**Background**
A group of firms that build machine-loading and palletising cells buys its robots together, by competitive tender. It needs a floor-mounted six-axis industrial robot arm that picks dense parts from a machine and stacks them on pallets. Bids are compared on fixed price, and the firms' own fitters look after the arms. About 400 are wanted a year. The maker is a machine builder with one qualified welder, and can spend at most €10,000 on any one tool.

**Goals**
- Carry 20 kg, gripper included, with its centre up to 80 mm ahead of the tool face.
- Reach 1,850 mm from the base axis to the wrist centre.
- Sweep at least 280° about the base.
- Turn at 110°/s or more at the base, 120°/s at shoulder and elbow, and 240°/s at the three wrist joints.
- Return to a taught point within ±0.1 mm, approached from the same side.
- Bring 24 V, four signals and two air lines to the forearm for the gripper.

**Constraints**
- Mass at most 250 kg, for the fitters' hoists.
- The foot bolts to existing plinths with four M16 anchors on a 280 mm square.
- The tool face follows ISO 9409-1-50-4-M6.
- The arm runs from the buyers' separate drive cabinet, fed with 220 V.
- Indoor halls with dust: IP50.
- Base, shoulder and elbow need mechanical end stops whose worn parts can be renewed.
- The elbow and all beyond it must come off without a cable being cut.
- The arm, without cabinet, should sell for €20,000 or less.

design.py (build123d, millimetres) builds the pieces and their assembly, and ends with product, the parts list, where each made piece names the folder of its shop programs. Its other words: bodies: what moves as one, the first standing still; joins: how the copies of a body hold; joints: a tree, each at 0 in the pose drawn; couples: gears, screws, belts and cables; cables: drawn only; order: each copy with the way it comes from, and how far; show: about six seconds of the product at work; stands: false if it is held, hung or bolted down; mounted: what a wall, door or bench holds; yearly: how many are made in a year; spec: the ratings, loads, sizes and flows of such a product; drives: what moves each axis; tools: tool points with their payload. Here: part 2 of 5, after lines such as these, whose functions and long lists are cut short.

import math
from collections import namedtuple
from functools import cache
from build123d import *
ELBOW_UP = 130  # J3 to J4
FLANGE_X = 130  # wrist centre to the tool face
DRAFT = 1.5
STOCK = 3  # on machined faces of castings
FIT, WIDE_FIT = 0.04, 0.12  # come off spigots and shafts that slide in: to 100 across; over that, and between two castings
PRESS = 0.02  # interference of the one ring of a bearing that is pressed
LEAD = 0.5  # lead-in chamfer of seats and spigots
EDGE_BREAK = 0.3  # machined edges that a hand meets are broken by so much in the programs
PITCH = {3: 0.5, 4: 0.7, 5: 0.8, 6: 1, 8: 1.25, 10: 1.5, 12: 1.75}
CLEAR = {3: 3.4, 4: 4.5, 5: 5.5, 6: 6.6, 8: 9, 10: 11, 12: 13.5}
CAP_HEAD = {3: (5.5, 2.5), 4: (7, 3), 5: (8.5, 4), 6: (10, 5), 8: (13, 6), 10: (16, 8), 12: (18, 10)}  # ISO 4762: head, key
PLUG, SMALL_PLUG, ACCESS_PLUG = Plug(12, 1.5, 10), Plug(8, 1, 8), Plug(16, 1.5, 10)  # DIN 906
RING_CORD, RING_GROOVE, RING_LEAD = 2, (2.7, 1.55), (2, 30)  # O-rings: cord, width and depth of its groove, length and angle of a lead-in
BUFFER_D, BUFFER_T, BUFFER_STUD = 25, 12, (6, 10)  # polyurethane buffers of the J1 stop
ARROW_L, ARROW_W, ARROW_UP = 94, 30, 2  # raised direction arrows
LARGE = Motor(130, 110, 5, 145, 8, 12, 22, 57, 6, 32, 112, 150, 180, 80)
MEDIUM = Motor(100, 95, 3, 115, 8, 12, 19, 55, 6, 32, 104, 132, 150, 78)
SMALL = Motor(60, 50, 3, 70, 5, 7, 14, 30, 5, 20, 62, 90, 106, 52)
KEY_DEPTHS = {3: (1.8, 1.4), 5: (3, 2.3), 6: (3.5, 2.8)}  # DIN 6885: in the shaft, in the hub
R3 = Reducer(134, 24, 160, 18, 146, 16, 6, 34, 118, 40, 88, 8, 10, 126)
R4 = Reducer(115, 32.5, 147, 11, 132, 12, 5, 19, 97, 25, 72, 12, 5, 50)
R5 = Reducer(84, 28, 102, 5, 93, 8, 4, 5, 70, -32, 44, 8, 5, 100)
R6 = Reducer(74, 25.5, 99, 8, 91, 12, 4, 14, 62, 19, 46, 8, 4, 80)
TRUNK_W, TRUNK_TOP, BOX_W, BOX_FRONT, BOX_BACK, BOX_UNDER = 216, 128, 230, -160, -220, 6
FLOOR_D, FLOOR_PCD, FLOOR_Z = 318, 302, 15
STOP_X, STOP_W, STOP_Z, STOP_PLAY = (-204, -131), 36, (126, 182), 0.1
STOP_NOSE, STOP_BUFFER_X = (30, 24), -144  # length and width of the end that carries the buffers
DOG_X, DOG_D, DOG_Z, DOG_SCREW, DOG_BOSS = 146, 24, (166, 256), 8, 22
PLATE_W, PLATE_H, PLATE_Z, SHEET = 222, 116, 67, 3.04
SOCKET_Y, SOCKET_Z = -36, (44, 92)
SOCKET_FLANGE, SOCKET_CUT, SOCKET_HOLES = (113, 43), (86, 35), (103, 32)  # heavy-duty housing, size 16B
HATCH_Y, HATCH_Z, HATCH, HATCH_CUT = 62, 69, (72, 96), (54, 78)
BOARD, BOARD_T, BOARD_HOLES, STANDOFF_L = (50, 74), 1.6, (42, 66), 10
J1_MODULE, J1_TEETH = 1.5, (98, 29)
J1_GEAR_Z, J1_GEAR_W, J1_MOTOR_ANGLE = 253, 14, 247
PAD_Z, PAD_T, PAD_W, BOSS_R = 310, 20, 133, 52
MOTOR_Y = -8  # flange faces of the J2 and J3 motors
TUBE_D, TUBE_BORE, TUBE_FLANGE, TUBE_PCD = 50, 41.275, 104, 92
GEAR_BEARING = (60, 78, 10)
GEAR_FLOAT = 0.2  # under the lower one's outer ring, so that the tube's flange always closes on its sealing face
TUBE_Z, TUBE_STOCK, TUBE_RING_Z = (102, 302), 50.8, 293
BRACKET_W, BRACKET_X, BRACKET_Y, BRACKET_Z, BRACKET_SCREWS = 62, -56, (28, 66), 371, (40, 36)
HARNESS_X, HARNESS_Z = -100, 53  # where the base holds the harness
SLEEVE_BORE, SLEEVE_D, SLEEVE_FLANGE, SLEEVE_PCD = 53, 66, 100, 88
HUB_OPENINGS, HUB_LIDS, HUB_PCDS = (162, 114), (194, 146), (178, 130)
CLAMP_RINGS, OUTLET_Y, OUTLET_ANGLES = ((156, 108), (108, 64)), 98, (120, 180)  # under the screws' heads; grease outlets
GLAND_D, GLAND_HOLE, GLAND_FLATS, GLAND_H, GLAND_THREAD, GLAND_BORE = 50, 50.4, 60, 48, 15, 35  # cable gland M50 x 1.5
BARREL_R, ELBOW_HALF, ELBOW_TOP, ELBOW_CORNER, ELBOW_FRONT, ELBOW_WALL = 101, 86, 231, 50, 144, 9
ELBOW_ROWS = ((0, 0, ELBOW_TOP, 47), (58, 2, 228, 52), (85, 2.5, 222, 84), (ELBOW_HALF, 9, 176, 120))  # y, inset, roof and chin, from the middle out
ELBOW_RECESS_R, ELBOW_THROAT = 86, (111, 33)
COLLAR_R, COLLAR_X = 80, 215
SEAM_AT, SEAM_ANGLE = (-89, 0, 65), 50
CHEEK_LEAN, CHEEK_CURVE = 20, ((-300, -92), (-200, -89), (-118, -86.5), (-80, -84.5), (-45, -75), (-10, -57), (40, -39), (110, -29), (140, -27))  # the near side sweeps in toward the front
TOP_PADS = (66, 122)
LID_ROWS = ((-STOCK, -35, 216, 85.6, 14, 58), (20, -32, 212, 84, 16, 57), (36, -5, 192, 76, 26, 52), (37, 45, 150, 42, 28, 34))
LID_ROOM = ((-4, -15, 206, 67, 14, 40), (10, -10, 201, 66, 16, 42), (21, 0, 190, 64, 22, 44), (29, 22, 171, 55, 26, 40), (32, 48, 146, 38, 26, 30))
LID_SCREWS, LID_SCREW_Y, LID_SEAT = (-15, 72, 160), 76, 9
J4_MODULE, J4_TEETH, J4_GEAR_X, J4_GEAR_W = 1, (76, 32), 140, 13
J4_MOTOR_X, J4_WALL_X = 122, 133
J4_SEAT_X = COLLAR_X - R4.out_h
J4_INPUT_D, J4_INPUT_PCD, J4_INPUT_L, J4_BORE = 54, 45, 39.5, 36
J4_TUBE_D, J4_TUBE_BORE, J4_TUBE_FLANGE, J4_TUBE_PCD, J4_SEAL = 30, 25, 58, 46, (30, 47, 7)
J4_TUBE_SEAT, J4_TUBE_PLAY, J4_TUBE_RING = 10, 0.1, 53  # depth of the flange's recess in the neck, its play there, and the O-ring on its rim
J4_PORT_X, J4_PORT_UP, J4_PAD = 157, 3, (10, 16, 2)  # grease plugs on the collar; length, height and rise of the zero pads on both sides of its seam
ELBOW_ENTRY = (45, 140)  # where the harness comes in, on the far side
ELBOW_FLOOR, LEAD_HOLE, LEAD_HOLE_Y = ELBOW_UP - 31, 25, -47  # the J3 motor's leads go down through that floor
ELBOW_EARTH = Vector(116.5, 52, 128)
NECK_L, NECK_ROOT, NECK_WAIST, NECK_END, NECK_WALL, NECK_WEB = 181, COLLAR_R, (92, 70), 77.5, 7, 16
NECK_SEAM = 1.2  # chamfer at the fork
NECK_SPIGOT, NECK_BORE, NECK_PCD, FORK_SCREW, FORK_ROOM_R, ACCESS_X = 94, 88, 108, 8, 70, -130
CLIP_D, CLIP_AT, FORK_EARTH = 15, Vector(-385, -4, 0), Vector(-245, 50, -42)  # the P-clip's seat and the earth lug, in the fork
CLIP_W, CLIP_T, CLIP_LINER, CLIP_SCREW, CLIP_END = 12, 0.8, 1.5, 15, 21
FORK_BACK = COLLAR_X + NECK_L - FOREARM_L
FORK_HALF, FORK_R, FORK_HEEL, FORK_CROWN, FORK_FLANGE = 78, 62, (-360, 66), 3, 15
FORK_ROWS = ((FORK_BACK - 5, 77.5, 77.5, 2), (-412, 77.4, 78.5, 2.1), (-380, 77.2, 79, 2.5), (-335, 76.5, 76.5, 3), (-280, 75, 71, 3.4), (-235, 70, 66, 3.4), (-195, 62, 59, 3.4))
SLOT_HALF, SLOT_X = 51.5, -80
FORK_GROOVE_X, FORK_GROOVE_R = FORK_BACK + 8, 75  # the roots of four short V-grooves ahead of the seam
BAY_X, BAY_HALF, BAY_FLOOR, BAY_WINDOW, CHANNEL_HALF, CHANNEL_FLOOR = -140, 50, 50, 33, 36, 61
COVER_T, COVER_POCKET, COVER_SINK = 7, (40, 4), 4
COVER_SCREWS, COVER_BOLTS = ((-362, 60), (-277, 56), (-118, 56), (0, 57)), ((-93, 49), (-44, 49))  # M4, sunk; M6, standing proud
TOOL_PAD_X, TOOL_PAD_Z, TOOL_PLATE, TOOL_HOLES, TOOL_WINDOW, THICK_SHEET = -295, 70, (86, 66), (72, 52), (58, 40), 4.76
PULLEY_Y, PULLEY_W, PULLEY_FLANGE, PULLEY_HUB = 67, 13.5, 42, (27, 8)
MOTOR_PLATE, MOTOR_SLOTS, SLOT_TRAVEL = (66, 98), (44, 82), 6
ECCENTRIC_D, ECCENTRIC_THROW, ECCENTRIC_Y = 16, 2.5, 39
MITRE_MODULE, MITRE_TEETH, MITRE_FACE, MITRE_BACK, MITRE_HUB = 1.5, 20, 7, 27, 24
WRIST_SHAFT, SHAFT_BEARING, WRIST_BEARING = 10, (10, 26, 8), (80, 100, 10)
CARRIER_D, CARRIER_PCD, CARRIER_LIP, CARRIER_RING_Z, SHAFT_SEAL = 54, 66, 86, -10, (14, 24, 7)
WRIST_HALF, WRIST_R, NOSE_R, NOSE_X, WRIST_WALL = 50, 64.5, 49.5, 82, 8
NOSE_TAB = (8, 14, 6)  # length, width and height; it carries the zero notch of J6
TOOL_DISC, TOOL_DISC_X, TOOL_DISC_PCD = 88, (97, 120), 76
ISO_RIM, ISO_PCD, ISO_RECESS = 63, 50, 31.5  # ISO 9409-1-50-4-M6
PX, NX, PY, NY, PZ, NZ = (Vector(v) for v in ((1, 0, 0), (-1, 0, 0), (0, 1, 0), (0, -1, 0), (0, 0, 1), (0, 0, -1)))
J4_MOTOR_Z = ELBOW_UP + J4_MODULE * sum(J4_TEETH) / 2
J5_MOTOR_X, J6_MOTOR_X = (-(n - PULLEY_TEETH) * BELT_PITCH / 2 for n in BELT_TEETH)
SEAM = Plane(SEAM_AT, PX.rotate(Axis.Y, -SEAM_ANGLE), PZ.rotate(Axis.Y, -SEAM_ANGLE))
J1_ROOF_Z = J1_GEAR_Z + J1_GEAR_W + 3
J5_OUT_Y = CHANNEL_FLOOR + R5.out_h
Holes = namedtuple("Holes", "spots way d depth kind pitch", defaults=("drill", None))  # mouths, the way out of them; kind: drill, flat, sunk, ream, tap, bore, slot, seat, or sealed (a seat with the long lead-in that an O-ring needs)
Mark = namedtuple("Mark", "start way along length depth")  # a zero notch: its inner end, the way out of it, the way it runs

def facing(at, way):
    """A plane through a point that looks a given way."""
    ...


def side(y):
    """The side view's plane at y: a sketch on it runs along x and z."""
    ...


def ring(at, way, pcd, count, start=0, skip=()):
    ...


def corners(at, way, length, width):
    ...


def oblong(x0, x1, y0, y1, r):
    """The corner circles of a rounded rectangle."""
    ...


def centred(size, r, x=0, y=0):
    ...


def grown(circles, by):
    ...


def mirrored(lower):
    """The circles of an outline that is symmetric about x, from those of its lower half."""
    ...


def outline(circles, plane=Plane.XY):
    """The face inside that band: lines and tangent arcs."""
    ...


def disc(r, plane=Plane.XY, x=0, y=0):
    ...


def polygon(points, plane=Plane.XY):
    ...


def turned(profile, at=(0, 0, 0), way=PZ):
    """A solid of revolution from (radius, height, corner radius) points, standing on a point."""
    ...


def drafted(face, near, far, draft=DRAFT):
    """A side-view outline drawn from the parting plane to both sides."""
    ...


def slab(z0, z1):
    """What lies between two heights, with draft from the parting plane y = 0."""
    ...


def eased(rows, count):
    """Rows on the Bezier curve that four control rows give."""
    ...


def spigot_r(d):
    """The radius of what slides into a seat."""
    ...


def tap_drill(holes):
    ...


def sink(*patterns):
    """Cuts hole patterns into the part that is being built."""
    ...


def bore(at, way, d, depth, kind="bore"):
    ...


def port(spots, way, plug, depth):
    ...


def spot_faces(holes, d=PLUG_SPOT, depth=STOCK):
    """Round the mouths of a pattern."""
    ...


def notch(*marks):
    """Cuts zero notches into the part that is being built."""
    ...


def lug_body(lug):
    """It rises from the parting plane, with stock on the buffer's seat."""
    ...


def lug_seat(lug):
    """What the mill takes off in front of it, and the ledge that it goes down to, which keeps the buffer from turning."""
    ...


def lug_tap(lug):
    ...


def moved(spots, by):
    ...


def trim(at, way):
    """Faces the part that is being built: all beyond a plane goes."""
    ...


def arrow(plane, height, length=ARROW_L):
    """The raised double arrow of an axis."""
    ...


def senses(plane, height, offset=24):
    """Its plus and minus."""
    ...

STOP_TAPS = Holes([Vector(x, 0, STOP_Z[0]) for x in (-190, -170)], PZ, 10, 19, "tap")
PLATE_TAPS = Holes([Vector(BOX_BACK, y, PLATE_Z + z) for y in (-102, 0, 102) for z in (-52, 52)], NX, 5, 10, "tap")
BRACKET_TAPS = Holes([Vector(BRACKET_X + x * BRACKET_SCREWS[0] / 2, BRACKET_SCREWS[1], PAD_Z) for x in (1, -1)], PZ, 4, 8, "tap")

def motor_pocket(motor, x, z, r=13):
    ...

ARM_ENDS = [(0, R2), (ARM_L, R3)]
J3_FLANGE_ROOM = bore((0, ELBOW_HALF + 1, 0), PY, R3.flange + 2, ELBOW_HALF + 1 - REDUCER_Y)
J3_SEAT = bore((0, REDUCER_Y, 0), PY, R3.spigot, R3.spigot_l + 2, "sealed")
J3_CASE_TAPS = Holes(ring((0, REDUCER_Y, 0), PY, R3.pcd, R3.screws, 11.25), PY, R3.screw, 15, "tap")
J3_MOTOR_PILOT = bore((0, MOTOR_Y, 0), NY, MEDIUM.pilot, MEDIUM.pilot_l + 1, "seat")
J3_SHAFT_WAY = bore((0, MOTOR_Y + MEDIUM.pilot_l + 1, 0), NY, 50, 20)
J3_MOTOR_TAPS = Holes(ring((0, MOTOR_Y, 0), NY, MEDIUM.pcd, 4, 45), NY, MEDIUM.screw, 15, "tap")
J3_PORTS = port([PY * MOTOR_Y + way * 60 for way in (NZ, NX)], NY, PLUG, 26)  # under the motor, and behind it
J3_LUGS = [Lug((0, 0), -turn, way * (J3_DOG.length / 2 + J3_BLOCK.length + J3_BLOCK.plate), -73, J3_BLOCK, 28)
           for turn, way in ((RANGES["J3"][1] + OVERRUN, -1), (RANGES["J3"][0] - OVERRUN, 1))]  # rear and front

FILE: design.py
ELBOW_MARK, COLLAR_MARK = Mark(Vector(0, ELBOW_HALF, 14 - BARREL_R), PY, NZ, 14, 6), Mark(Vector(COLLAR_X, -COLLAR_R, ELBOW_UP), PX, NY, 4, J4_PAD[0] - 2)  # J3 and J4
ENTRY_SPOT = bore((ELBOW_ENTRY[0], ELBOW_HALF + 1, ELBOW_ENTRY[1]), PY, GLAND_FLATS + 12, ELBOW_WALL + 2 - SHEET)
ENTRY_HOLE = bore(ENTRY_SPOT.spots[0] + NY * ENTRY_SPOT.depth, PY, GLAND_HOLE, SHEET + 2)
LEAD_WAY = Holes([Vector(0, LEAD_HOLE_Y, ELBOW_FLOOR)], PZ, LEAD_HOLE, 16)
ELBOW_EARTH_SPOT, ELBOW_EARTH_TAP = Holes([ELBOW_EARTH + NX * 4], NX, 18, 4, "flat"), Holes([ELBOW_EARTH], NX, 5, 9, "tap")
J4_PORTS = [port([Vector(J4_PORT_X, 0, ELBOW_UP) + way * (COLLAR_R + J4_PORT_UP)], way, SMALL_PLUG, 12) for way in (PZ, NZ)]  # inlet and outlet of the J4 gears
J4_PASSAGES = [Holes(holes.spots, holes.way, tap_drill(holes), 42) for holes in J4_PORTS]
J4_FLANGE_ROOM = bore((COLLAR_X, 0, ELBOW_UP), PX, R4.flange + 2, R4.out_h, "seat")
J4_SEAT = bore((J4_SEAT_X, 0, ELBOW_UP), PX, R4.spigot, R4.spigot_l + 2, "sealed")
J4_GEAR_ROOM = bore((J4_SEAT_X, 0, ELBOW_UP), PX, 88, J4_SEAT_X - J4_WALL_X)
J4_SEAL_SEAT = bore((J4_WALL_X, 0, ELBOW_UP), PX, J4_SEAL[1], J4_SEAL[2], "seat")
J4_TUBE_WAY = bore((J4_WALL_X, 0, ELBOW_UP), PX, J4_TUBE_D + 4, 18, "flat")
J4_CASE_TAPS = Holes(ring((J4_SEAT_X, 0, ELBOW_UP), PX, R4.pcd, R4.screws, 15), PX, R4.screw, 12, "tap")
J4_MOTOR_PILOT = bore((J4_MOTOR_X, 0, J4_MOTOR_Z), NX, SMALL.pilot, SMALL.pilot_l + 1, "seat")
J4_PINION_WAY = bore((J4_MOTOR_X, 0, J4_MOTOR_Z), NX, 40, 35, "flat")
J4_MOTOR_TAPS = Holes(ring((J4_MOTOR_X, 0, J4_MOTOR_Z), NX, SMALL.pcd, 4, 45), NX, SMALL.screw, 13, "tap")
LID_TAPS = Holes([SEAM.from_local_coords((s, y)) for s in LID_SCREWS for y in (LID_SCREW_Y, -LID_SCREW_Y)], SEAM.z_dir, 5, 13, "tap")


def on_seam(along, out, r):
    """A corner circle of the side view whose edge stands out from the cover's seam."""
    centre = SEAM.from_local_coords((along, 0, out - r))
    return centre.X, centre.Z, r


def elbow_section(half, low, corner):
    """The hollow seen from the front: flat sides and a crowned roof."""
    y, z, wall = ELBOW_HALF - ELBOW_CORNER, ELBOW_TOP - 2 - ELBOW_CORNER, ELBOW_HALF - half
    return [(half - corner, low + corner, corner), (y, z, ELBOW_CORNER - wall), (0, ELBOW_TOP - 300, 300 - wall), (-y, z, ELBOW_CORNER - wall), (corner - half, low + corner, corner)]


def elbow_outline(y, inset, roof, chin):
    """The side view at a distance from the parting plane: barrel, throat, chin, brow and the two ends of the seam."""
    front, stock = ELBOW_FRONT - inset, 5.5 - y / 40 - inset / 8
    top = (roof - 8 - SEAM_AT[2] - (stock - 8) * SEAM.z_dir.Z) / SEAM.x_dir.Z
    return outline([(0, 0, BARREL_R - inset), (*ELBOW_THROAT, -14 - inset), (front - 12, chin + 12, 12), (front - 9, roof - 9, 9), on_seam(top, stock, 8), on_seam(inset / 2 - 28, stock, 12)], side(-y))


def elbow_cheek():
    """Trims the near half, and rounds its rim."""
    lean = Plane((0, 0, 0), NZ.rotate(Axis.Y, -CHEEK_LEAN), PX.rotate(Axis.Y, -CHEEK_LEAN))
    with BuildSketch(lean) as sweep:
        with BuildLine():
            Spline(*CHEEK_CURVE)
            Polyline(CHEEK_CURVE[-1], (CHEEK_CURVE[-1][0], -120), (CHEEK_CURVE[0][0], -120), CHEEK_CURVE[0])
        make_face()
    with BuildPart() as cheek:
        extrude(outline([(0, 0, BARREL_R + 0.4), (*ELBOW_THROAT, -13.6), (150, 58, 12), (150, 240, 12), on_seam(240, 14, 12), on_seam(-26, 14, 20)], side(2)), 100, taper=DRAFT)
        extrude(sweep.sketch, 320, both=True, mode=Mode.SUBTRACT)
        fillet(cheek.faces().filter_by(GeomType.EXTRUSION)[0].edges(), 6)
    return cheek.part


def elbow_recess():
    """The J3 motor stands in it."""
    return Solid.extrude_taper(disc(ELBOW_RECESS_R + 1, side(-ELBOW_HALF - 4)), PY * (ELBOW_HALF + 4 + MOTOR_Y - STOCK), DRAFT)


@cache
def elbow_skin():
    axis = (0, 0, ELBOW_UP)
    with BuildPart() as half:
        loft([elbow_outline(*row) for row in eased(ELBOW_ROWS, 11)])
    with BuildPart() as plaque:
        plane = Plane((J4_SEAT_X - 7, -60, ELBOW_UP), PZ, NY)
        add(arrow(plane, 28, 84))
        add(turned([(0, 150), (COLLAR_R + ARROW_UP, 150), (COLLAR_R + ARROW_UP, COLLAR_X), (0, COLLAR_X)], axis, PX), mode=Mode.INTERSECT)
    with BuildPart() as signs:
        add(senses(plane.offset(14), 14, 21))
        add(turned([(0, 150), (COLLAR_R + ARROW_UP + 1.5, 150), (COLLAR_R + ARROW_UP + 1.5, COLLAR_X), (0, COLLAR_X)], axis, PX), mode=Mode.INTERSECT)
    with BuildPart() as skin:
        add(half.part)
        add(elbow_cheek(), mode=Mode.INTERSECT)
        add(half.part.mirror(Plane.XZ))
        add(elbow_recess(), mode=Mode.SUBTRACT)
        fillet([e for e in skin.faces().filter_by(GeomType.CONE)[0].edges() if e.bounding_box().max.Y < MOTOR_Y - 10], 4)
        add(turned([(0, 120), (COLLAR_R, 120), (COLLAR_R, COLLAR_X + STOCK), (0, COLLAR_X + STOCK + 5)], axis, PX))
        add([plaque.part, signs.part])
        extrude(outline(oblong(COLLAR_X - J4_PAD[0] - 0.5, COLLAR_X + STOCK, ELBOW_UP - J4_PAD[1] / 2, ELBOW_UP + J4_PAD[1] / 2, 2), side(2 - COLLAR_R)), J4_PAD[2] + 2, taper=6)
        for holes in J4_PORTS:
            add(drafted(outline(centred((16, 8), 2, J4_PORT_X, (holes.spots[0] - holes.way * 4).Z), Plane.XZ), 8, 8))
        add([lug_body(lug) for lug in J3_LUGS])
        for x in TOP_PADS:
            add(drafted(outline(centred((24, 16), 3, x, ELBOW_TOP - 4), Plane.XZ), 46, 46))
        add(turned([(0, 1), (R3.flange / 2 - 2, 1), (R3.flange / 2 - 3.5, -43, 3), (R3.spigot / 2 - 3, -43, 3), (R3.spigot / 2 - 4.5, -69, 4), (0, -69)], (0, ELBOW_HALF, 0), PY), mode=Mode.SUBTRACT)
    return skin.part


def elbow_opening():
    return oblong(-67, 67, ELBOW_UP - 22, ELBOW_TOP - ELBOW_WALL - 1, 30)


@cache
def elbow_room():
    """The J4 motor's room, with the boss of the earth lug."""
    wall = J4_MOTOR_X - 2.5
    with BuildPart() as room:
        extrude(outline(elbow_section(ELBOW_HALF - ELBOW_WALL - 1, ELBOW_FLOOR, 10), Plane.YZ.offset(wall)), -200)
        extrude(disc(300, SEAM.offset(-20)), 200, mode=Mode.SUBTRACT)
        extrude(outline(elbow_opening(), Plane.YZ.offset(wall - 30)), -180)
        extrude(outline([(wall - 13, 72, 12), (wall - 13, 110, 12), (45, 110, 12)], Plane.XZ), 40, both=True)
        add(turned([(0, -4), (8.5, -4), (7, 2), (0, 2)], ELBOW_EARTH, NX), mode=Mode.SUBTRACT)
    return room.part


@cache
def collar_room():
    """The cored seat of the J4 reducer."""
    steps = [(R4.flange / 2 - 3, COLLAR_X + 12), (R4.flange / 2 - 3, J4_SEAT_X + 3), (R4.spigot / 2 - 3, J4_SEAT_X + 3), (R4.spigot / 2 - 3, J4_SEAT_X - 31, 3), (40, J4_SEAT_X - 31, 3), (40, J4_WALL_X + 3, 3)]
    return turned([(0, COLLAR_X + 12), *steps, (0, J4_WALL_X + 3)], (0, 0, ELBOW_UP), PX)


@cache
def make_elbow_housing():
    with BuildPart() as elbow:
        add(elbow_skin())
        add([elbow_room(), collar_room()], mode=Mode.SUBTRACT)
        trim(SEAM_AT, SEAM.z_dir)
        trim((COLLAR_X, 0, 0), PX)
        extrude(outline(motor_pocket(MEDIUM, 0, 0), side(MOTOR_Y)), 8, mode=Mode.SUBTRACT)
        extrude(outline(motor_pocket(SMALL, 0, J4_MOTOR_Z, 10), Plane.YZ.offset(J4_MOTOR_X)), -4, mode=Mode.SUBTRACT)
        for lug in J3_LUGS:
            extrude(outline(*lug_seat(lug)), lug.buffer.height + 1, dir=PY, mode=Mode.SUBTRACT)
        sink(J3_FLANGE_ROOM, J3_SEAT, J3_CASE_TAPS, J3_MOTOR_PILOT, J3_SHAFT_WAY, J3_MOTOR_TAPS, spot_faces(J3_PORTS), J3_PORTS, *map(lug_tap, J3_LUGS))
        sink(ENTRY_SPOT, ENTRY_HOLE, LEAD_WAY, ELBOW_EARTH_SPOT, ELBOW_EARTH_TAP, LID_TAPS)
        sink(J4_FLANGE_ROOM, J4_SEAT, J4_GEAR_ROOM, J4_SEAL_SEAT, J4_TUBE_WAY, J4_CASE_TAPS, J4_MOTOR_PILOT, J4_PINION_WAY, J4_MOTOR_TAPS, *J4_PORTS, *J4_PASSAGES)
        notch(ELBOW_MARK, COLLAR_MARK)
    return elbow.part


# ==== Elbow cover: a cast dome, lying on its seam
LID_SPOTS = [Vector(s, y, 0) for s in LID_SCREWS for y in (LID_SCREW_Y, -LID_SCREW_Y)]
LID_NOTCHES = [[(p.X, p.Y, 5.5), (p.X, 1.3 * p.Y, 5.5)] for p in LID_SPOTS]
LID_HOLES = Holes(moved(LID_SPOTS, PZ * LID_SEAT), PZ, CLEAR[5], LID_SEAT + 1)


def lid_outline(z, s0, s1, half, r0, r1):
    return outline(mirrored([(s0 + r0, r0 - half, r0), (s1 - r1, r1 - half, r1)]), Plane.XY.offset(z))


@cache
def elbow_cover_skin():
    """Rows: height, lower and upper end, half width, and the corner radii at both ends."""
    with BuildPart() as skin:
        loft([lid_outline(*row) for row in eased(LID_ROWS, 7)])
    return skin.part


@cache
def elbow_cover_room():
    with BuildPart() as room:
        loft([lid_outline(*row) for row in LID_ROOM])
    return room.part


@cache
def make_elbow_cover():
    with BuildPart() as cover:
        add(elbow_cover_skin())
        add(elbow_cover_room(), mode=Mode.SUBTRACT)
        trim((0, 0, 0), NZ)
        extrude([outline(slot, Plane.XY.offset(LID_SEAT)) for slot in LID_NOTCHES], 30, dir=PZ, mode=Mode.SUBTRACT)
        sink(LID_HOLES)
    return cover.part


# ==== Forearm neck: A356-T6, its axis along z from the J4 output
def fork_circle(at, way):
    """The four screws between neck and fork: two at the top and two at the bottom, where the load's moment pulls."""
    return [p for start in (60, 120) for p in ring(at, way, NECK_PCD, 2, start)]


NECK_BOLTS = Holes(ring((0, 0, 0), NZ, R4.out_pcd, R4.out_screws, 15), NZ, CLEAR[R4.out_screw], NECK_WEB + 4)
NECK_SPOTS = Holes(moved(NECK_BOLTS.spots, PZ * (NECK_WEB + 3)), PZ, 14, 3, "flat")
NECK_TUBE_HOLES = Holes(ring((0, 0, J4_TUBE_SEAT), NZ, J4_TUBE_PCD, 3), NZ, CLEAR[4], NECK_WEB + 3 - J4_TUBE_SEAT)
NECK_TUBE_SPOTS = Holes(moved(NECK_TUBE_HOLES.spots, PZ * NECK_TUBE_HOLES.depth), PZ, 10, NECK_SPOTS.depth, "flat")
NECK_TAPS = Holes(fork_circle((0, 0, NECK_L), PZ), PZ, FORK_SCREW, 18, "tap")
NECK_PIN = Holes(ring((0, 0, NECK_L), PZ, NECK_PCD, 1, 90), PZ, 6, 10, "ream")
NECK_BACK_PIN = Holes(ring((0, 0, 0), NZ, R4.out_pcd, 1), NZ, 4, 6, "ream")
NECK_BACK = [(15, J4_TUBE_SEAT), (J4_TUBE_FLANGE / 2, J4_TUBE_SEAT), (J4_TUBE_FLANGE / 2, 0.3), (J4_TUBE_FLANGE / 2 + 0.3, 0), (R4.out / 2, 0), (R4.out / 2, LEAD - 4), (R4.out / 2 + LEAD, -4), (56, -4), (56, 1)]
NECK_SPIGOT_R = (NECK_SPIGOT - WIDE_FIT) / 2
NECK_FRONT = [(NECK_SPIGOT_R, NECK_L), (NECK_SPIGOT_R, NECK_L + 4 - LEAD), (NECK_SPIGOT_R - LEAD, NECK_L + 4), (NECK_BORE / 2, NECK_L + 4)]
NECK_EDGE = [(NECK_END - NECK_SEAM, NECK_L), (NECK_END + 1, NECK_L - NECK_SEAM - 1)]
NECK_MARK = Mark(Vector(-NECK_ROOT, 0, 1), NZ, NX, 4, J4_PAD[0] - 2)  # J4


def neck_curve(wall=0):
    """The waisted outline, as (radius, height) points."""
    z, r = NECK_WAIST
    return [(a - wall, b) for a, b in ((NECK_ROOT, 8), (NECK_ROOT - 4, 36), (r + 1.5, z - 26), (r, z), (r + 2.5, z + 36), (NECK_END - 1, NECK_L - 20), (NECK_END, NECK_L - 6))]


@cache
def neck_skin():
    with BuildPart() as skin:
        with BuildSketch(Plane.XZ):
            with BuildLine():
                Spline(*neck_curve(), tangents=((-0.1, 1), (0.04, 1)))
                Polyline(neck_curve()[-1], (NECK_END, NECK_L + 15), (0, NECK_L + 15), (0, -15), (NECK_ROOT, -15), neck_curve()[0])
            make_face()
        revolve(axis=Axis.Z)
        add(drafted(outline(oblong(-NECK_ROOT - J4_PAD[2], 4 - NECK_ROOT, -3, J4_PAD[0] + 1, 1), Plane.XZ), J4_PAD[1] / 2, J4_PAD[1] / 2, 3))
        add(slab(-6.5, NECK_L + 7), mode=Mode.INTERSECT)
    return skin.part


@cache
def neck_room():
    wall = [(r, z) for r, z in neck_curve(NECK_WALL) if NECK_WEB + 10 < z < NECK_L - 30]
    front = [(wall[-1][0] + 1.5, NECK_L - 30, 8), (NECK_BORE / 2 - 2.5, NECK_L - 21, 4), (NECK_BORE / 2 - 2.5, NECK_L + 14)]
    back = [(12, -14), (12, NECK_WEB + 2, 3), (wall[0][0] + 2, NECK_WEB + 2, 8)]
    return turned([(0, -14), *back, *((r, z, 60) for r, z in wall), *front, (0, NECK_L + 14)])


@cache
def make_forearm_neck():
    with BuildPart() as neck:
        add(neck_skin())
        add(neck_room(), mode=Mode.SUBTRACT)
        add(turned([(0, NECK_WEB + 4), (15, NECK_WEB + 4), *NECK_BACK, (90, 1), (90, -15), (0, -15)]), mode=Mode.SUBTRACT)
        add(turned([*NECK_EDGE[::-1], *NECK_FRONT, (NECK_BORE / 2, NECK_L - 24), (0, NECK_L - 24), (0, NECK_L + 15), (NECK_END + 1, NECK_L + 15)]), mode=Mode.SUBTRACT)
        sink(NECK_SPOTS, NECK_BOLTS, NECK_TUBE_SPOTS, NECK_TUBE_HOLES, NECK_TAPS, NECK_PIN, NECK_BACK_PIN)
        notch(NECK_MARK)
    return neck.part

# ==== Forearm fork: A356-T6, from the wrist centre, parted on the working plane
FORK_PILOT = bore((FORK_BACK, 0, 0), NX, NECK_SPIGOT, 5, "seat")
FORK_BORE = bore((FORK_BACK, 0, 0), NX, NECK_BORE, FORK_FLANGE + 1)
FORK_BOLTS = Holes(fork_circle((FORK_BACK, 0, 0), NX), NX, CLEAR[FORK_SCREW], FORK_FLANGE + 1)
FORK_ACCESS = port(fork_circle((ACCESS_X, 0, 0), PX), PX, ACCESS_PLUG, 14)  # those screws and a straight driver go in through these
FORK_PIN = Holes([Vector(FORK_BACK, 0, NECK_PCD / 2)], NX, 6, 9, "ream")
FORK_BACK_FACE = bore((FORK_BACK + FORK_FLANGE, 0, 0), NX, NECK_PCD + 16, 6)
COVER_SPOTS = [Vector(x, z, 0) for x, z in ((FORK_R - 5, 0), *COVER_SCREWS, *((x, -z) for x, z in COVER_SCREWS))]
COVER_BOLT_SPOTS = [Vector(x, way * z, 0) for x, z in COVER_BOLTS for way in (1, -1)]
COVER_TAPS, COVER_BOLT_TAPS = ([Holes([Vector(p.X, way.Y * FORK_HALF, p.Y) for p in spots], way, d, 2 * d + 3, "tap") for way in (PY, NY)] for spots, d in ((COVER_SPOTS, 4), (COVER_BOLT_SPOTS, 6)))
J5_SEAT = bore((0, CHANNEL_FLOOR, 0), PY, R5.spigot, 12, "sealed")
J5_CASE_TAPS = Holes(ring((0, CHANNEL_FLOOR, 0), PY, R5.pcd, R5.screws), PY, R5.screw, 11.5, "tap")
J5_BEARING_SEAT = bore((0, -CHANNEL_FLOOR, 0), NY, WRIST_BEARING[1], 12, "seat")  # H7: the outer ring floats
MOTOR_PLATE_TAPS = [Holes(corners((x, way.Y * BAY_FLOOR, 0), way, *MOTOR_SLOTS), way, 5, 16, "tap") for x, way in ((J5_MOTOR_X, PY), (J6_MOTOR_X, NY))]
ECCENTRIC_TAPS = [Holes([Vector(x, way.Y * BAY_FLOOR, way.Y * (ECCENTRIC_Y + ECCENTRIC_THROW))], way, 5, 16, "tap") for x, way in ((J5_MOTOR_X, PY), (J6_MOTOR_X, NY))]
CLIP_TAP, FORK_EARTH_TAP = Holes([CLIP_AT + NZ * CLIP_SCREW], PY, 5, 16, "tap"), Holes([FORK_EARTH], PY, 5, 9, "tap")
TOOL_PLATE_TAPS = Holes(corners((TOOL_PAD_X, 0, TOOL_PAD_Z), PZ, *TOOL_HOLES), PZ, 4, 9, "tap")
FORK_FLAT, FORK_FLAT_Z = oblong(-170, -160, -44, 44, 4.9), FORK_R + 2.5  # for a spirit level
CHEEK_MARK = Mark(Vector(0, SLOT_HALF - 2, FORK_R + 1), PZ, PY, 10, 3)  # J5


def fork_outline():
    """The side view of the covers and their pads."""
    x, r = FORK_HEEL
    return mirrored([(x, 0, r), (x + 84, -FORK_R - 300, -300), (0, 0, FORK_R)])


def bay_outline():
    """The pocket for a motor plate."""
    return mirrored([(FORK_HEEL[0], 0, BAY_HALF), (BAY_X - 10, 10 - BAY_HALF, 10)])


def bay_window():
    return mirrored([(FORK_HEEL[0] - 10, 0, BAY_WINDOW), (BAY_X - 13, 10 - BAY_WINDOW, 10)])


def channel_outline():
    """The belt's way to the wrist."""
    nose = R5.flange / 2 + 1
    return mirrored([(BAY_X - 20, 10 - CHANNEL_HALF, 10), (-math.sqrt((nose + 4) ** 2 - (CHANNEL_HALF + 4) ** 2), -CHANNEL_HALF - 4, -4), (0, 0, nose)])


def fork_section(x, half, high, n):
    """A full oval across the forearm, leaning in from the parting plane."""
    lean, edges = 0.03 * min(n - 2, 1), []
    rays = [(math.sin(t), math.cos(t)) for t in (math.pi * k / 14 for k in range(1, 14))]
    oval = [(a / size, b / size) for a, b in rays for size in [(a ** n + abs(b) ** n) ** (1 / n)]]
    for way in (1, -1):
        points = [(x, 0, high), *((x, way * half * a, high * b * (1 - lean * a)) for a, b in oval), (x, 0, -high)]
        edges.append(Edge.make_spline(points, [Vector(0, way, -lean), Vector(0, -way, -lean)]))
    return Face(Wire(edges))


@cache
def fork_skin():
    crown = FORK_HALF * math.tan(math.radians(FORK_CROWN))
    with BuildPart() as skin:
        loft([fork_section(*row) for row in FORK_ROWS])
        add(drafted(outline(oblong(FORK_BACK - STOCK, 0, -100, 100, 5), Plane.XZ), 90, 90, 1.1), mode=Mode.INTERSECT)
        vee = polygon([(FORK_GROOVE_X, FORK_GROOVE_R), (FORK_GROOVE_X + 6, FORK_GROOVE_R + 6), (FORK_GROOVE_X - 6, FORK_GROOVE_R + 6)], Plane.XZ)
        extrude([vee.rotate(Axis.X, 45 + 90 * k) for k in range(4)], 40, both=True, mode=Mode.SUBTRACT)
        add(drafted(outline(grown(fork_outline(), crown), Plane.XZ), FORK_HALF + STOCK, FORK_HALF + STOCK, FORK_CROWN))
        add(drafted(outline(centred((TOOL_PLATE[0] + 4, 20), 3, TOOL_PAD_X, TOOL_PAD_Z - 7), Plane.XZ), TOOL_PLATE[1] / 2 + 1, TOOL_PLATE[1] / 2 + 1))
        for way in (PY, NY):
            mouth = side(way.Y * (FORK_HALF + STOCK))
            extrude(outline(grown(bay_outline(), -2.5), mouth), FORK_HALF - BAY_FLOOR, dir=-way, taper=2, mode=Mode.SUBTRACT)
            extrude(outline(grown(channel_outline(), -2.5), mouth), FORK_HALF - CHANNEL_FLOOR, dir=-way, taper=2, mode=Mode.SUBTRACT)
    return skin.part


@cache
def fork_room():
    """The motor bay, its side windows, the way from the neck and the pillar of the P-clip."""
    inner = FORK_BACK + FORK_FLANGE
    with BuildPart() as room:
        extrude(outline(oblong(-BAY_FLOOR + 14, BAY_FLOOR - 14, -55.5, 55.5, 8), Plane.YZ.offset(inner + 20)), BAY_X - 1 - inner - 20)
        add(turned([(0, FORK_BACK - 10), (NECK_BORE / 2 - 3, FORK_BACK - 10), (NECK_BORE / 2 - 3, inner + 2), (FORK_ROOM_R, inner + 2, 1.5), (FORK_ROOM_R, inner + 60, 20), (40, inner + 110), (0, inner + 110)], (0, 0, 0), PX))
        extrude(outline(bay_window(), Plane.XZ), BAY_FLOOR + 12, both=True)
        extrude(outline(centred((16, 70), 5, CLIP_AT.X, -42), side(CLIP_AT.Y)), 13, mode=Mode.SUBTRACT)
    return room.part


def slot_outline():
    """The gap between the cheeks is milled, so that the wrist keeps its 1.5 a side on every casting."""
    return mirrored([(SLOT_X, 0, SLOT_HALF), (FORK_R + 14, 10 - SLOT_HALF, 10)])


def slot_room(stock=0):
    """With a flat for each plug in its end. stock: what the core leaves on its walls."""
    with BuildPart() as room:
        extrude(outline(grown(slot_outline(), -stock)), 80, both=True)
        extrude([disc(ACCESS_PLUG.d / 2 + 2, facing(p, PX)) for p in FORK_ACCESS.spots], 20)
    return room.part


def tool_seat():
    return centred((TOOL_PLATE[0] + 8, TOOL_PLATE[1] + 12), 10, TOOL_PAD_X)


@cache
def make_forearm_fork():
    with BuildPart() as fork:
        add(fork_skin())
        add([fork_room(), slot_room()], mode=Mode.SUBTRACT)
        trim((FORK_BACK, 0, 0), NX)
        for way in (PY, NY):
            trim(way * FORK_HALF, way)
            extrude(outline(bay_outline(), side(way.Y * BAY_FLOOR)), 40, dir=way, mode=Mode.SUBTRACT)
            extrude(outline(channel_outline(), side(way.Y * CHANNEL_FLOOR)), 30, dir=way, mode=Mode.SUBTRACT)
        extrude(outline(tool_seat(), Plane.XY.offset(TOOL_PAD_Z)), 15, mode=Mode.SUBTRACT)
        extrude(outline(centred(TOOL_WINDOW, 7, TOOL_PAD_X), Plane.XY.offset(TOOL_PAD_Z)), -20, mode=Mode.SUBTRACT)
        extrude(outline(FORK_FLAT, Plane.XY.offset(FORK_FLAT_Z)), 10, mode=Mode.SUBTRACT)
        extrude(outline(FORK_FLAT, Plane.XY.offset(FORK_FLAT_Z + EDGE_BREAK)), 2, taper=-45, mode=Mode.SUBTRACT)
        sink(FORK_PILOT, FORK_BORE, FORK_BACK_FACE, FORK_BOLTS, FORK_ACCESS, FORK_PIN, *COVER_TAPS, *COVER_BOLT_TAPS, J5_SEAT, J5_CASE_TAPS, J5_BEARING_SEAT)
        sink(*MOTOR_PLATE_TAPS, *ECCENTRIC_TAPS, CLIP_TAP, FORK_EARTH_TAP, TOOL_PLATE_TAPS)
        notch(CHEEK_MARK)
    return fork.part


# ==== Wrist body: A356-T6, from the wrist centre
J5_CASE_ROOM = bore((0, WRIST_HALF, 0), PY, R5.spigot + 2, WRIST_HALF - J5_OUT_Y - 3, "seat")
J5_PILOT = bore((0, J5_OUT_Y + 3, 0), PY, R5.out, 3, "seat")
J5_BOLTS = Holes(ring((0, J5_OUT_Y, 0), PY, R5.out_pcd, R5.out_screws, 22.5), PY, CLEAR[R5.out_screw], WRIST_WALL + 1)
J5_PIN = Holes(ring((0, J5_OUT_Y, 0), PY, R5.out_pcd, 1), PY, 4, 5, "ream")
CARRIER_SEAT = bore((0, -WRIST_HALF - 1, 0), NY, CARRIER_D, WRIST_HALF + 1 + J5_OUT_Y - WRIST_WALL, "sealed")
CARRIER_TAPS = Holes(ring((0, -WRIST_HALF - 1, 0), NY, CARRIER_PCD, 6, 30), NY, 4, 11, "tap")
J6_SEAT = bore((NOSE_X, 0, 0), PX, R6.spigot, R6.spigot_l + 1, "sealed")
J6_INPUT_WAY = bore((NOSE_X - R6.spigot_l - 1, 0, 0), PX, 38, NOSE_X - R6.spigot_l - 13, "flat")
J6_CASE_TAPS = Holes(ring((NOSE_X, 0, 0), PX, R6.pcd, R6.screws, 15), PX, R6.screw, 11, "tap")
WRIST_PORTS = [port([way * WRIST_R], way, SMALL_PLUG, 10) for way in (NX.rotate(Axis.Y, 45), NX.rotate(Axis.Y, -45))]  # inlet and outlet of the mitre gears
WRIST_PASSAGES = [Holes(holes.spots, holes.way, 6.5, WRIST_R - CARRIER_D / 2 + 1) for holes in WRIST_PORTS]
WRIST_MARK, NOSE_MARK = Mark(Vector(0, WRIST_HALF, FORK_R), PY, PZ, 5, 6), Mark(Vector(NOSE_X, 0, NOSE_R + 3), PX, PZ, 4, 5)  # J5 and J6


@cache
def wrist_skin():
    half = WRIST_HALF + STOCK
    with BuildPart() as skin:
        add(turned([(0, 10), (FORK_R - 1, 10), (NOSE_R, 62, 60), (NOSE_R, NOSE_X + STOCK), (0, NOSE_X + STOCK + 3)], (0, 0, 0), PX))
        extrude(disc(120, side(-half - 1)), -2 * half - 1, mode=Mode.INTERSECT)
        add(drafted(disc(WRIST_R, Plane.XZ), half + 1, half, 2))
        add(drafted(outline(oblong(NOSE_X - NOSE_TAB[0], NOSE_X + STOCK, NOSE_R - 4, NOSE_R + NOSE_TAB[2], 2), Plane.XZ), NOSE_TAB[1] / 2, NOSE_TAB[1] / 2, 3))
        extrude(disc(R5.spigot / 2 - 3, side(half)), WRIST_HALF - J5_OUT_Y - 3, taper=3, mode=Mode.SUBTRACT)
        extrude(disc(CARRIER_D / 2 - 3, side(-half - 1)), -50, taper=3, mode=Mode.SUBTRACT)
    return skin.part


@cache
def make_wrist_body():
    with BuildPart() as wrist:
        add(wrist_skin())
        trim(PY * WRIST_HALF, PY)
        trim(PX * NOSE_X, PX)
        add(turned([(0, 1), (CARRIER_LIP / 2, 1), (CARRIER_LIP / 2, 0), (120, 0), (120, 10), (0, 10)], NY * WRIST_HALF, NY), mode=Mode.SUBTRACT)  # a ring stays for the bearing
        sink(J5_CASE_ROOM, J5_PILOT, CARRIER_SEAT, J5_BOLTS, J5_PIN, CARRIER_TAPS, J6_SEAT, J6_INPUT_WAY, J6_CASE_TAPS, *WRIST_PORTS, *WRIST_PASSAGES)
        notch(WRIST_MARK, NOSE_MARK)
    return wrist.part


# ==== Gears
BACKLASH = 0.06  # of the module, on each gear
Pinion = namedtuple("Pinion", "module teeth width hub length motor set_screw")
J1_PINION = Pinion(J1_MODULE, J1_TEETH[1], J1_GEAR_W + 2, 38, LARGE.shaft_l - LARGE.pilot_l, LARGE, None)  # an end screw draws its hub against the rotor's shoulder
J4_PINION = Pinion(J4_MODULE, J4_TEETH[1], J4_GEAR_W + 1, 27, 25, SMALL, 4)
CENTRE_GEAR_SINKS = Holes(ring((0, 0, J1_GEAR_W), PZ, SLEEVE_PCD, 6), PZ, 9.5, 5.5, "flat")
CENTRE_GEAR_HOLES = Holes(moved(CENTRE_GEAR_SINKS.spots, NZ * 5.5), PZ, CLEAR[5], J1_GEAR_W - 5)
J4_GEAR_HOLES = Holes(ring((0, 0, 5), NZ, J4_INPUT_PCD, 6), NZ, CLEAR[4], J4_GEAR_W - 4)


def flank(module, teeth, backlash):
    """One side of an involute tooth that points along x, from root to tip, as (radius, angle)."""
    pitch, pressure = module * teeth / 2, math.radians(20)
    base, root, tip = pitch * math.cos(pressure), pitch - 1.25 * module, pitch + module
    involute = lambda r: math.tan(math.acos(min(base / r, 1))) - math.acos(min(base / r, 1))
    half = (math.pi * module / 2 - backlash) / (2 * pitch) + involute(pitch)
    return [(r, half - involute(r)) for r in (root + (tip - root) * k / 5 for k in range(6))]


def toothed(module, teeth, plane):
    """The face of a spur gear."""
    sides, step, edges = flank(module, teeth, BACKLASH * module), math.tau / teeth, []
    at = lambda r, a: (r * math.cos(a), r * math.sin(a))
    (root, wide), (tip, narrow) = sides[0], sides[-1]
    for k in range(teeth):
        edges += [Edge.make_spline([at(r, k * step - a) for r, a in sides]),
                  Edge.make_three_point_arc(*(at(tip, k * step + f * narrow) for f in (-1, 0, 1))),
                  Edge.make_spline([at(r, k * step + a) for r, a in sides[::-1]]),
                  Edge.make_three_point_arc(at(root, k * step + wide), at(root, (k + 0.5) * step), at(root, (k + 1) * step - wide))]
    return plane * Face(Wire(edges))


def keyway(shaft, key, z0, z1):
    """The slot of a hub, toward +x."""
    extrude(polygon([(0, -key / 2), (shaft / 2 + KEY_DEPTHS[key][1], -key / 2), (shaft / 2 + KEY_DEPTHS[key][1], key / 2), (0, key / 2)], Plane.XY.offset(z0)), z1 - z0, mode=Mode.SUBTRACT)


def keyseat(shaft, key, length, z):
    """The seat of a key in a shaft, toward +x, its middle at z."""
    with BuildSketch(Plane.YZ.offset(shaft / 2 - KEY_DEPTHS[key][0]).shift_origin((shaft / 2 - KEY_DEPTHS[key][0], 0, z))) as slot:
        SlotOverall(length, key, rotation=90)
    extrude(slot.sketch, key, mode=Mode.SUBTRACT)


def centre_gear_profile(stock=0):
    """stock: on the pilot and the journal, for grinding."""
    tip, journal, top = J1_MODULE * (J1_TEETH[0] + 2) / 2, (GEAR_BEARING[0] + PRESS) / 2 + stock, J1_ROOF_Z - J1_GEAR_Z + GEAR_BEARING[2]
    pilot = SLEEVE_FLANGE / 2 - stock
    return [(SLEEVE_BORE / 2, 3), (pilot, 3), (pilot, LEAD + stock), (pilot + LEAD + stock, 0), (tip, 0), (tip, J1_GEAR_W), (SLEEVE_D / 2, J1_GEAR_W), (SLEEVE_D / 2, top - GEAR_BEARING[2]),
            (journal, top - GEAR_BEARING[2]), (journal, top - LEAD - stock), (journal - LEAD - stock, top), (SLEEVE_BORE / 2, top)]


@cache
def make_centre_gear():
    with BuildPart() as gear:
        extrude(toothed(J1_MODULE, J1_TEETH[0], Plane.XY), J1_GEAR_W)
        add(turned([(min(r, 60), z) for r, z in centre_gear_profile()]))
        sink(bore((0, 0, 0), NZ, SLEEVE_FLANGE, 3, "seat"), bore((0, 0, 0), NZ, SLEEVE_BORE, 40), CENTRE_GEAR_SINKS, CENTRE_GEAR_HOLES)
    return gear.part


def pinion_set_screw(p):
    return Holes([Vector(p.hub / 2, 0, p.length - 6)], PX, p.set_screw, p.hub / 2 - p.motor.shaft / 2, "tap")


def pinion_profile(p, stock=0):
    hole, tip = p.motor.shaft / 2 - stock, p.module * (p.teeth + 2) / 2
    return [(hole, 0), (tip, 0), (tip, p.width), (p.hub / 2, p.width), (p.hub / 2, p.length - LEAD), (p.hub / 2 - LEAD, p.length), (hole + stock + LEAD, p.length), (hole, p.length - LEAD - stock)]


def pinion(p):
    with BuildPart() as gear:
        extrude(toothed(p.module, p.teeth, Plane.XY), p.width)
        add(turned([(min(r, p.hub / 2), z) for r, z in pinion_profile(p) if r <= p.hub / 2 or z == 0]))
        sink(bore((0, 0, 0), NZ, p.motor.shaft, p.length))
        if p.set_screw:
            sink(pinion_set_screw(p))
        keyway(p.motor.shaft, p.motor.key, 0, p.length)
    return gear.part


@cache
def make_j1_pinion():
    return pinion(J1_PINION)


@cache
def make_j4_pinion():
    return pinion(J4_PINION)


def j4_gear_profile(stock=0):
    hole, recess, pilot, tip = J4_BORE / 2, (J4_INPUT_D + 1) / 2, J4_INPUT_D / 2 - stock, J4_MODULE * (J4_TEETH[0] + 2) / 2
    return [(hole, 5), (recess, 5), (recess, 0), (tip, 0), (tip, J4_GEAR_W), (pilot + stock + LEAD, J4_GEAR_W), (pilot, J4_GEAR_W - LEAD - stock), (pilot, J4_GEAR_W - 2.5), (hole, J4_GEAR_W - 2.5)]


@cache
def make_j4_gear():
    with BuildPart() as gear:
        add(turned([(r + 1 if r > J4_INPUT_D / 2 + 2 else r, z) for r, z in j4_gear_profile()]))
        extrude(toothed(J4_MODULE, J4_TEETH[0], Plane.XY), J4_GEAR_W, mode=Mode.INTERSECT)
        sink(J4_GEAR_HOLES)
    return gear.part


# ==== Cable tubes and wrist shafts
TUBE_FLANGE_HOLES = Holes(ring((0, 0, 0), NZ, TUBE_PCD, 4, 45), NZ, CLEAR[5], 8)
J4_TUBE_L = COLLAR_X + J4_TUBE_SEAT - J4_MOTOR_X - 1
J4_TUBE_TAPS = Holes(ring((0, 0, 0), NZ, J4_TUBE_PCD, 3), NZ, 4, 5.5, "tap")  # blind, so that no grease creeps along the screws
CARRIER_IN, CARRIER_OUT = MITRE_BACK + 2 - WRIST_HALF - 1, WRIST_BEARING[2] + 3
CARRIER_SINKS = Holes(ring((0, 0, CARRIER_OUT), PZ, CARRIER_PCD, 6, 30), PZ, 8, 4.5, "flat")
CARRIER_HOLES = Holes(moved(CARRIER_SINKS.spots, NZ * 4.5), PZ, CLEAR[4], CARRIER_OUT - 3)
SEAL_FLOOR, RING_SLOT = CARRIER_IN + SHAFT_BEARING[2] + SHAFT_SEAL[2] + 1, 2.5
SPACER_L = CARRIER_OUT - CARRIER_IN - 2 * SHAFT_BEARING[2]
SHAFT_END, GEAR_KEY, PULLEY_KEY = PULLEY_Y + 8, (10, MITRE_BACK - 7), (8, PULLEY_Y + 3.1)  # keys: length, place
SHAFT_TAP = Holes([Vector(0, 0, SHAFT_END)], PZ, 4, 10, "tap")


def j1_tube_profile():
    """Drawn tube, turned at both ends: bevelled for the weld in its flange below, sealed by an O-ring above."""
    length, groove, r, inner = TUBE_Z[1] - TUBE_Z[0], TUBE_RING_Z - TUBE_Z[0], spigot_r(TUBE_D), TUBE_BORE / 2
    root, bevel = r - RING_GROOVE[1], 1.5
    return [(inner + 1, 0), (r - bevel, 0), (r, bevel), (r, 6.5), (TUBE_STOCK / 2, 7), (TUBE_STOCK / 2, length - 31), (r, length - 30), (r, groove - 1.25), (root, groove - 1.25), (root, groove + 1.25),
            (r, groove + 1.25), (r, length - 1.5), (r - LEAD, length), (inner + 1, length), (inner, length - 1), (inner, 1)]


def j1_tube_flange_profile():
    """Its rim retains the outer ring of the lower gear bearing."""
    r, rim, top = TUBE_D / 2, (GEAR_BEARING[1] - 0.2) / 2, 10 - GEAR_FLOAT
    return [(r, 0), (TUBE_FLANGE / 2 - LEAD, 0), (TUBE_FLANGE / 2, LEAD), (TUBE_FLANGE / 2, 6), (rim, 6), (rim, top - LEAD), (rim - LEAD, top), (rim - 3, top), (rim - 3, 7), (r + LEAD, 7), (r, 7 - LEAD)]


def j4_tube_profile():
    """It closes the J4 gear case at both ends: the lip seal runs on its tail, and the O-ring in its flange's rebate bears on the reducer's output, inside the bolt circle."""
    r, inner, flange = spigot_r(J4_TUBE_D), J4_TUBE_BORE / 2, (J4_TUBE_FLANGE - J4_TUBE_PLAY) / 2
    floor, face = J4_TUBE_SEAT - RING_GROOVE[1], J4_TUBE_SEAT - J4_TUBE_PLAY
    return [(inner + 1, 0), (flange - LEAD, 0), (flange, LEAD), (flange, floor), (J4_TUBE_RING / 2, floor), (J4_TUBE_RING / 2, face), (r, face),
            (r, J4_TUBE_L - 2), (r - 0.7, J4_TUBE_L), (inner + 0.7, J4_TUBE_L), (inner, J4_TUBE_L - 0.7), (inner, 1)]


def carrier_profile():
    """The lip seal sits behind the inner bearing."""
    spigot, journal, seat, width = spigot_r(CARRIER_D), (WRIST_BEARING[0] + PRESS) / 2, SHAFT_BEARING[1] / 2, SHAFT_BEARING[2]
    low, top, seal = CARRIER_IN, CARRIER_OUT, SHAFT_SEAL[1] / 2
    return [(seat + LEAD, low), (spigot - LEAD, low), (spigot, low + LEAD), (spigot, 0), (journal - LEAD, 0), (journal, LEAD), (journal, WRIST_BEARING[2]), (CARRIER_LIP / 2, WRIST_BEARING[2]),
            (CARRIER_LIP / 2, top - LEAD), (CARRIER_LIP / 2 - LEAD, top), (seat + LEAD, top), (seat, top - LEAD), (seat, top - width), (seat - 2, top - width), (seat - 2, SEAL_FLOOR),
            (seal, SEAL_FLOOR), (seal, low + width + 0.3), (seal + 0.3, low + width), (seat, low + width), (seat, low + LEAD)]


def carrier_groove():
    r, root, z = CARRIER_D / 2, spigot_r(CARRIER_D) - RING_GROOVE[1], CARRIER_RING_Z
    return [(root, z - RING_SLOT / 2), (r, z - RING_SLOT / 2), (r, z + RING_SLOT / 2), (root, z + RING_SLOT / 2)]


def cross_shaft_profile():
    """Measured from the wrist centre."""
    r = (WRIST_SHAFT - 0.01) / 2
    return [(0, 11), (r - LEAD, 11), (r, 11 + LEAD), (r, MITRE_BACK), (7, MITRE_BACK), (7, MITRE_BACK + 2), (r, MITRE_BACK + 2), (r, SHAFT_END - LEAD), (r - LEAD, SHAFT_END), (0, SHAFT_END)]


@cache
def make_j1_cable_tube():
    with BuildPart() as tube:
        add(turned(j1_tube_profile()))
    return tube.part


@cache
def make_j1_tube_flange():
    with BuildPart() as flange:
        add(turned(j1_tube_flange_profile()))
        sink(TUBE_FLANGE_HOLES)
    return flange.part


@cache
def make_j4_cable_tube():
    with BuildPart() as tube:
        add(turned(j4_tube_profile()))
        sink(J4_TUBE_TAPS)
    return tube.part


@cache
def make_bearing_carrier():
    with BuildPart() as carrier:
        add(turned(carrier_profile()))
        add(turned(carrier_groove()), mode=Mode.SUBTRACT)
        sink(CARRIER_SINKS, CARRIER_HOLES)
    return carrier.part


def spacer_profile(stock=0):
    """The lip seal runs on it: 52 HRC, the track plunge-ground to Ra 0.4 and true to the bore, which centres it on the shaft. stock: for the wheel."""
    hole, r, ramp = WRIST_SHAFT / 2 - stock, SHAFT_SEAL[0] / 2, 3
    end = [(hole, -stock), (r - LEAD - stock / ramp, -stock), (r + stock, ramp * (LEAD + stock))]
    return [*end, *((x, SPACER_L - z) for x, z in end[::-1])]


@cache
def make_bearing_spacer():
    with BuildPart() as spacer:
        add(turned(spacer_profile()))
    return spacer.part


@cache
def make_cross_shaft():
    with BuildPart() as shaft:
        add(turned(cross_shaft_profile()))
        for length, z in (GEAR_KEY, PULLEY_KEY):
            keyseat(WRIST_SHAFT, 3, length, z)
        sink(SHAFT_TAP)
    return shaft.part


# ==== Tool flange, from the J6 output face: ISO 9409-1-50-4-M6
TOOL_BACK, TOOL_STEP, TOOL_FACE = (x - NOSE_X - R6.out_h for x in (*TOOL_DISC_X, FLANGE_X))
TOOL_SINKS = Holes(ring((0, 0, TOOL_FACE), PZ, R6.out_pcd, R6.out_screws, 22.5), PZ, 7.5, TOOL_FACE - 12, "flat")
TOOL_BOLTS = Holes(ring((0, 0, 12), PZ, R6.out_pcd, R6.out_screws, 22.5), PZ, CLEAR[R6.out_screw], 14)
TOOL_TAPS = Holes(ring((0, 0, TOOL_FACE), PZ, ISO_PCD, 4, 45), PZ, 6, 12, "tap")
TOOL_PIN = Holes(ring((0, 0, TOOL_FACE), PZ, ISO_PCD, 1, 90), PZ, 6, 8, "ream")
TOOL_RIM_TAPS = Holes(ring((0, 0, TOOL_STEP), PZ, TOOL_DISC_PCD, 8, 22.5), PZ, 5, 9, "tap")
TOOL_BACK_PIN = Holes(ring((0, 0, 0), NZ, R6.out_pcd, 1), NZ, 4, 6, "ream")
TOOL_MARK = Mark(Vector(0, TOOL_DISC / 2 - 1, TOOL_BACK), NZ, PY, 4, 6)  # J6


def tool_flange_profile():
    pilot, rim, boss, recess = R6.out / 2, TOOL_DISC / 2, spigot_r(ISO_RIM), ISO_RECESS / 2
    return [(12.5, 0), (pilot, 0), (pilot, TOOL_BACK + LEAD), (pilot + LEAD, TOOL_BACK), (rim - 1, TOOL_BACK), (rim, TOOL_BACK + 1), (rim, TOOL_STEP - 1), (rim - 1, TOOL_STEP), (boss, TOOL_STEP),
            (boss, TOOL_FACE - LEAD), (boss - LEAD, TOOL_FACE), (recess + LEAD, TOOL_FACE), (recess, TOOL_FACE - LEAD), (recess, TOOL_FACE - 7), (12.5 + LEAD, TOOL_FACE - 7), (12.5, TOOL_FACE - 7 - LEAD)]


@cache
def make_tool_flange():
    with BuildPart() as flange:
        add(turned(tool_flange_profile()))
        sink(TOOL_SINKS, TOOL_BOLTS, TOOL_TAPS, TOOL_PIN, TOOL_RIM_TAPS, TOOL_BACK_PIN)
        notch(TOOL_MARK)
    return flange.part


# ==== Side cover, lying on its sealing face
COVER_SINKS = Holes(moved(COVER_SPOTS, PZ * COVER_T), PZ, 7.5, COVER_SINK, "flat")
COVER_HOLES = Holes(moved(COVER_SPOTS, PZ * (COVER_T - COVER_SINK)), PZ, CLEAR[4], COVER_T - COVER_SINK + 1)
COVER_BOLT_HOLES = Holes(moved(COVER_BOLT_SPOTS, PZ * COVER_T), PZ, CLEAR[6], COVER_T + 1)
COVER_EDGE = 1


def cover_outline():
    return grown(fork_outline(), -0.1)


def cover_pocket():
    """Room for the pulleys."""
    return [(0, 0, COVER_POCKET[0]), (FORK_HEEL[0], 0, COVER_POCKET[0])]


@cache
def make_side_cover():
    with BuildPart() as cover:
        extrude(outline(cover_outline()), COVER_T)
        fillet(cover.faces().sort_by(Axis.Z)[-1].edges(), COVER_EDGE)
        extrude(outline(cover_pocket()), COVER_POCKET[1], mode=Mode.SUBTRACT)
        sink(COVER_SINKS, COVER_HOLES, COVER_BOLT_HOLES)
    return cover.part


# ==== J1 hard stop: the dog meets a buffer 166 degrees to each side. It bears the drive's peak torque; after a crash at speed, dog and buffer are renewed
STOP_H, DOG_H = STOP_Z[1] - STOP_Z[0], DOG_Z[1] - DOG_Z[0]
STOP_MID = sum(STOP_X) / 2
STOP_HOLES = Holes([Vector(p.X - STOP_MID, 0, STOP_H) for p in STOP_TAPS.spots], PZ, CLEAR[10], STOP_H + 1)
STOP_SINK = Holes(STOP_HOLES.spots[1:], PZ, 17.5, 11, "flat")
STOP_BUFFER_TAPS = [Holes([Vector(STOP_BUFFER_X - STOP_MID, 0, STOP_H - BUFFER_D / 2) + way * STOP_NOSE[1] / 2], way, BUFFER_STUD[0], STOP_NOSE[1] / 2 + 1, "tap") for way in (PY, NY)]
DOG_GRIP = DOG_H - DOG_SCREW - 4


def stop_nose(way):
    """The step on one side of the block, and the plane of its floor."""
    end = STOP_X[1] - STOP_MID
    return oblong(end - STOP_NOSE[0], end + 11, -11, STOP_H + 11, 10), side(way.Y * STOP_NOSE[1] / 2)


@cache
def make_stop_block():
    with BuildPart() as block:
        with BuildSketch():
            Rectangle(STOP_X[1] - STOP_X[0], STOP_W)
        extrude(amount=STOP_H)
        for way in (PY, NY):
            extrude(outline(*stop_nose(way)), STOP_W, dir=way, mode=Mode.SUBTRACT)
        sink(STOP_HOLES, STOP_SINK, *STOP_BUFFER_TAPS)
    return block.part


def stop_dog_profile():
    r, hole, recess = spigot_r(DOG_D), CLEAR[DOG_SCREW] / 2, CAP_HEAD[DOG_SCREW][0] / 2 + 0.25
    return [(hole, 0), (r - LEAD, 0), (r, LEAD), (r, DOG_H - LEAD), (r - LEAD, DOG_H), (recess, DOG_H), (recess, DOG_GRIP), (hole, DOG_GRIP)]


@cache
def make_stop_dog():
    with BuildPart() as dog:
        add(turned(stop_dog_profile()))
    return dog.part


# ==== Laser-cut plates: outline, cut-outs, plain holes (x, y, d), and the holes that are drilled after
Plate = namedtuple("Plate", "thickness edge windows holes drilled")
PANEL = Plane((BOX_BACK, 0, PLATE_Z), NY, NX)
SOCKET_AT = [(-SOCKET_Y, z - PLATE_Z) for z in SOCKET_Z]
HATCH_AT = (-HATCH_Y, HATCH_Z - PLATE_Z)


def plain(spots, d):
    return [(p.X, p.Y, d) for p in spots]


def tapped(spots, d, thickness, pitch=None):
    return Holes([Vector(p.X, p.Y, thickness) for p in spots], PZ, d, thickness + 2 * (pitch or PITCH[d]), "tap", pitch)


def hub_lid(d, pcd):
    return Plate(SHEET, [(0, 0, d / 2)], [], [(0, 0, GLAND_HOLE), *plain(ring((0, 0, 0), PZ, pcd, 6), CLEAR[5])], [])


def clamp_ring(size, r):
    """Spreads the screws' heads over the casting."""
    return Plate(THICK_SHEET, [(0, 0, size[0] / 2)], [], [*plain(ring((0, 0, 0), PZ, r.out_pcd, r.out_screws, 180 / r.out_screws), CLEAR[r.out_screw]), (0, 0, size[1])], [])


def belt_plate_edge():
    """With a notch for the eccentric, which bears on its rear flank."""
    rim, top, low = centred(MOTOR_PLATE, 4), MOTOR_PLATE[1] / 2, ECCENTRIC_Y - ECCENTRIC_D / 2 - 0.5
    rear, front = ECCENTRIC_D / 2, -ECCENTRIC_D / 2 - 0.4
    return [*rim[:2], (rear + 2, top - 2, 2), (rear - 3, low + 3, -3), (front + 3, low + 3, -3), (front - 2, top - 2, 2), *rim[2:]]


HATCH_SCREWS = (HATCH[0] - 9, HATCH[1] - 9)
CONNECTOR_PLATE = Plate(THICK_SHEET, centred((PLATE_W, PLATE_H), 4), [*(centred(SOCKET_CUT, 2, *at) for at in SOCKET_AT), centred(HATCH_CUT, 3, *HATCH_AT)],
                        plain([PANEL.to_local_coords(p) for p in PLATE_TAPS.spots], CLEAR[5]),
                        [tapped([p for at in SOCKET_AT for p in corners((*at, 0), PZ, *SOCKET_HOLES)], 4, THICK_SHEET), tapped(corners((*HATCH_AT, 0), PZ, *HATCH_SCREWS), 4, THICK_SHEET)])
BATTERY_HATCH = Plate(SHEET, centred((HATCH[0] + 2, HATCH[1] + 2), 6), [], [*plain(corners((0, 0, 0), PZ, *HATCH_SCREWS), CLEAR[4]), *plain(corners((0, 0, 0), PZ, *BOARD_HOLES), CLEAR[3])], [])
SHOULDER_LID, ELBOW_LID = (hub_lid(d, pcd) for d, pcd in zip(HUB_LIDS, HUB_PCDS))
SHOULDER_RING, ELBOW_RING = (clamp_ring(size, r) for size, (_, r) in zip(CLAMP_RINGS, ARM_ENDS))
BRACKET_HOLES = Holes(moved(BRACKET_TAPS.spots, -Vector(BRACKET_X, 0, PAD_Z)), NZ, CLEAR[BRACKET_TAPS.d], SHEET, "bore")
FLOOR_BRACKET = Pos(HARNESS_X + BRACKET_Y[1] - SHEET / 2, 0, FLOOR_Z) * Rot(0, 0, 90)
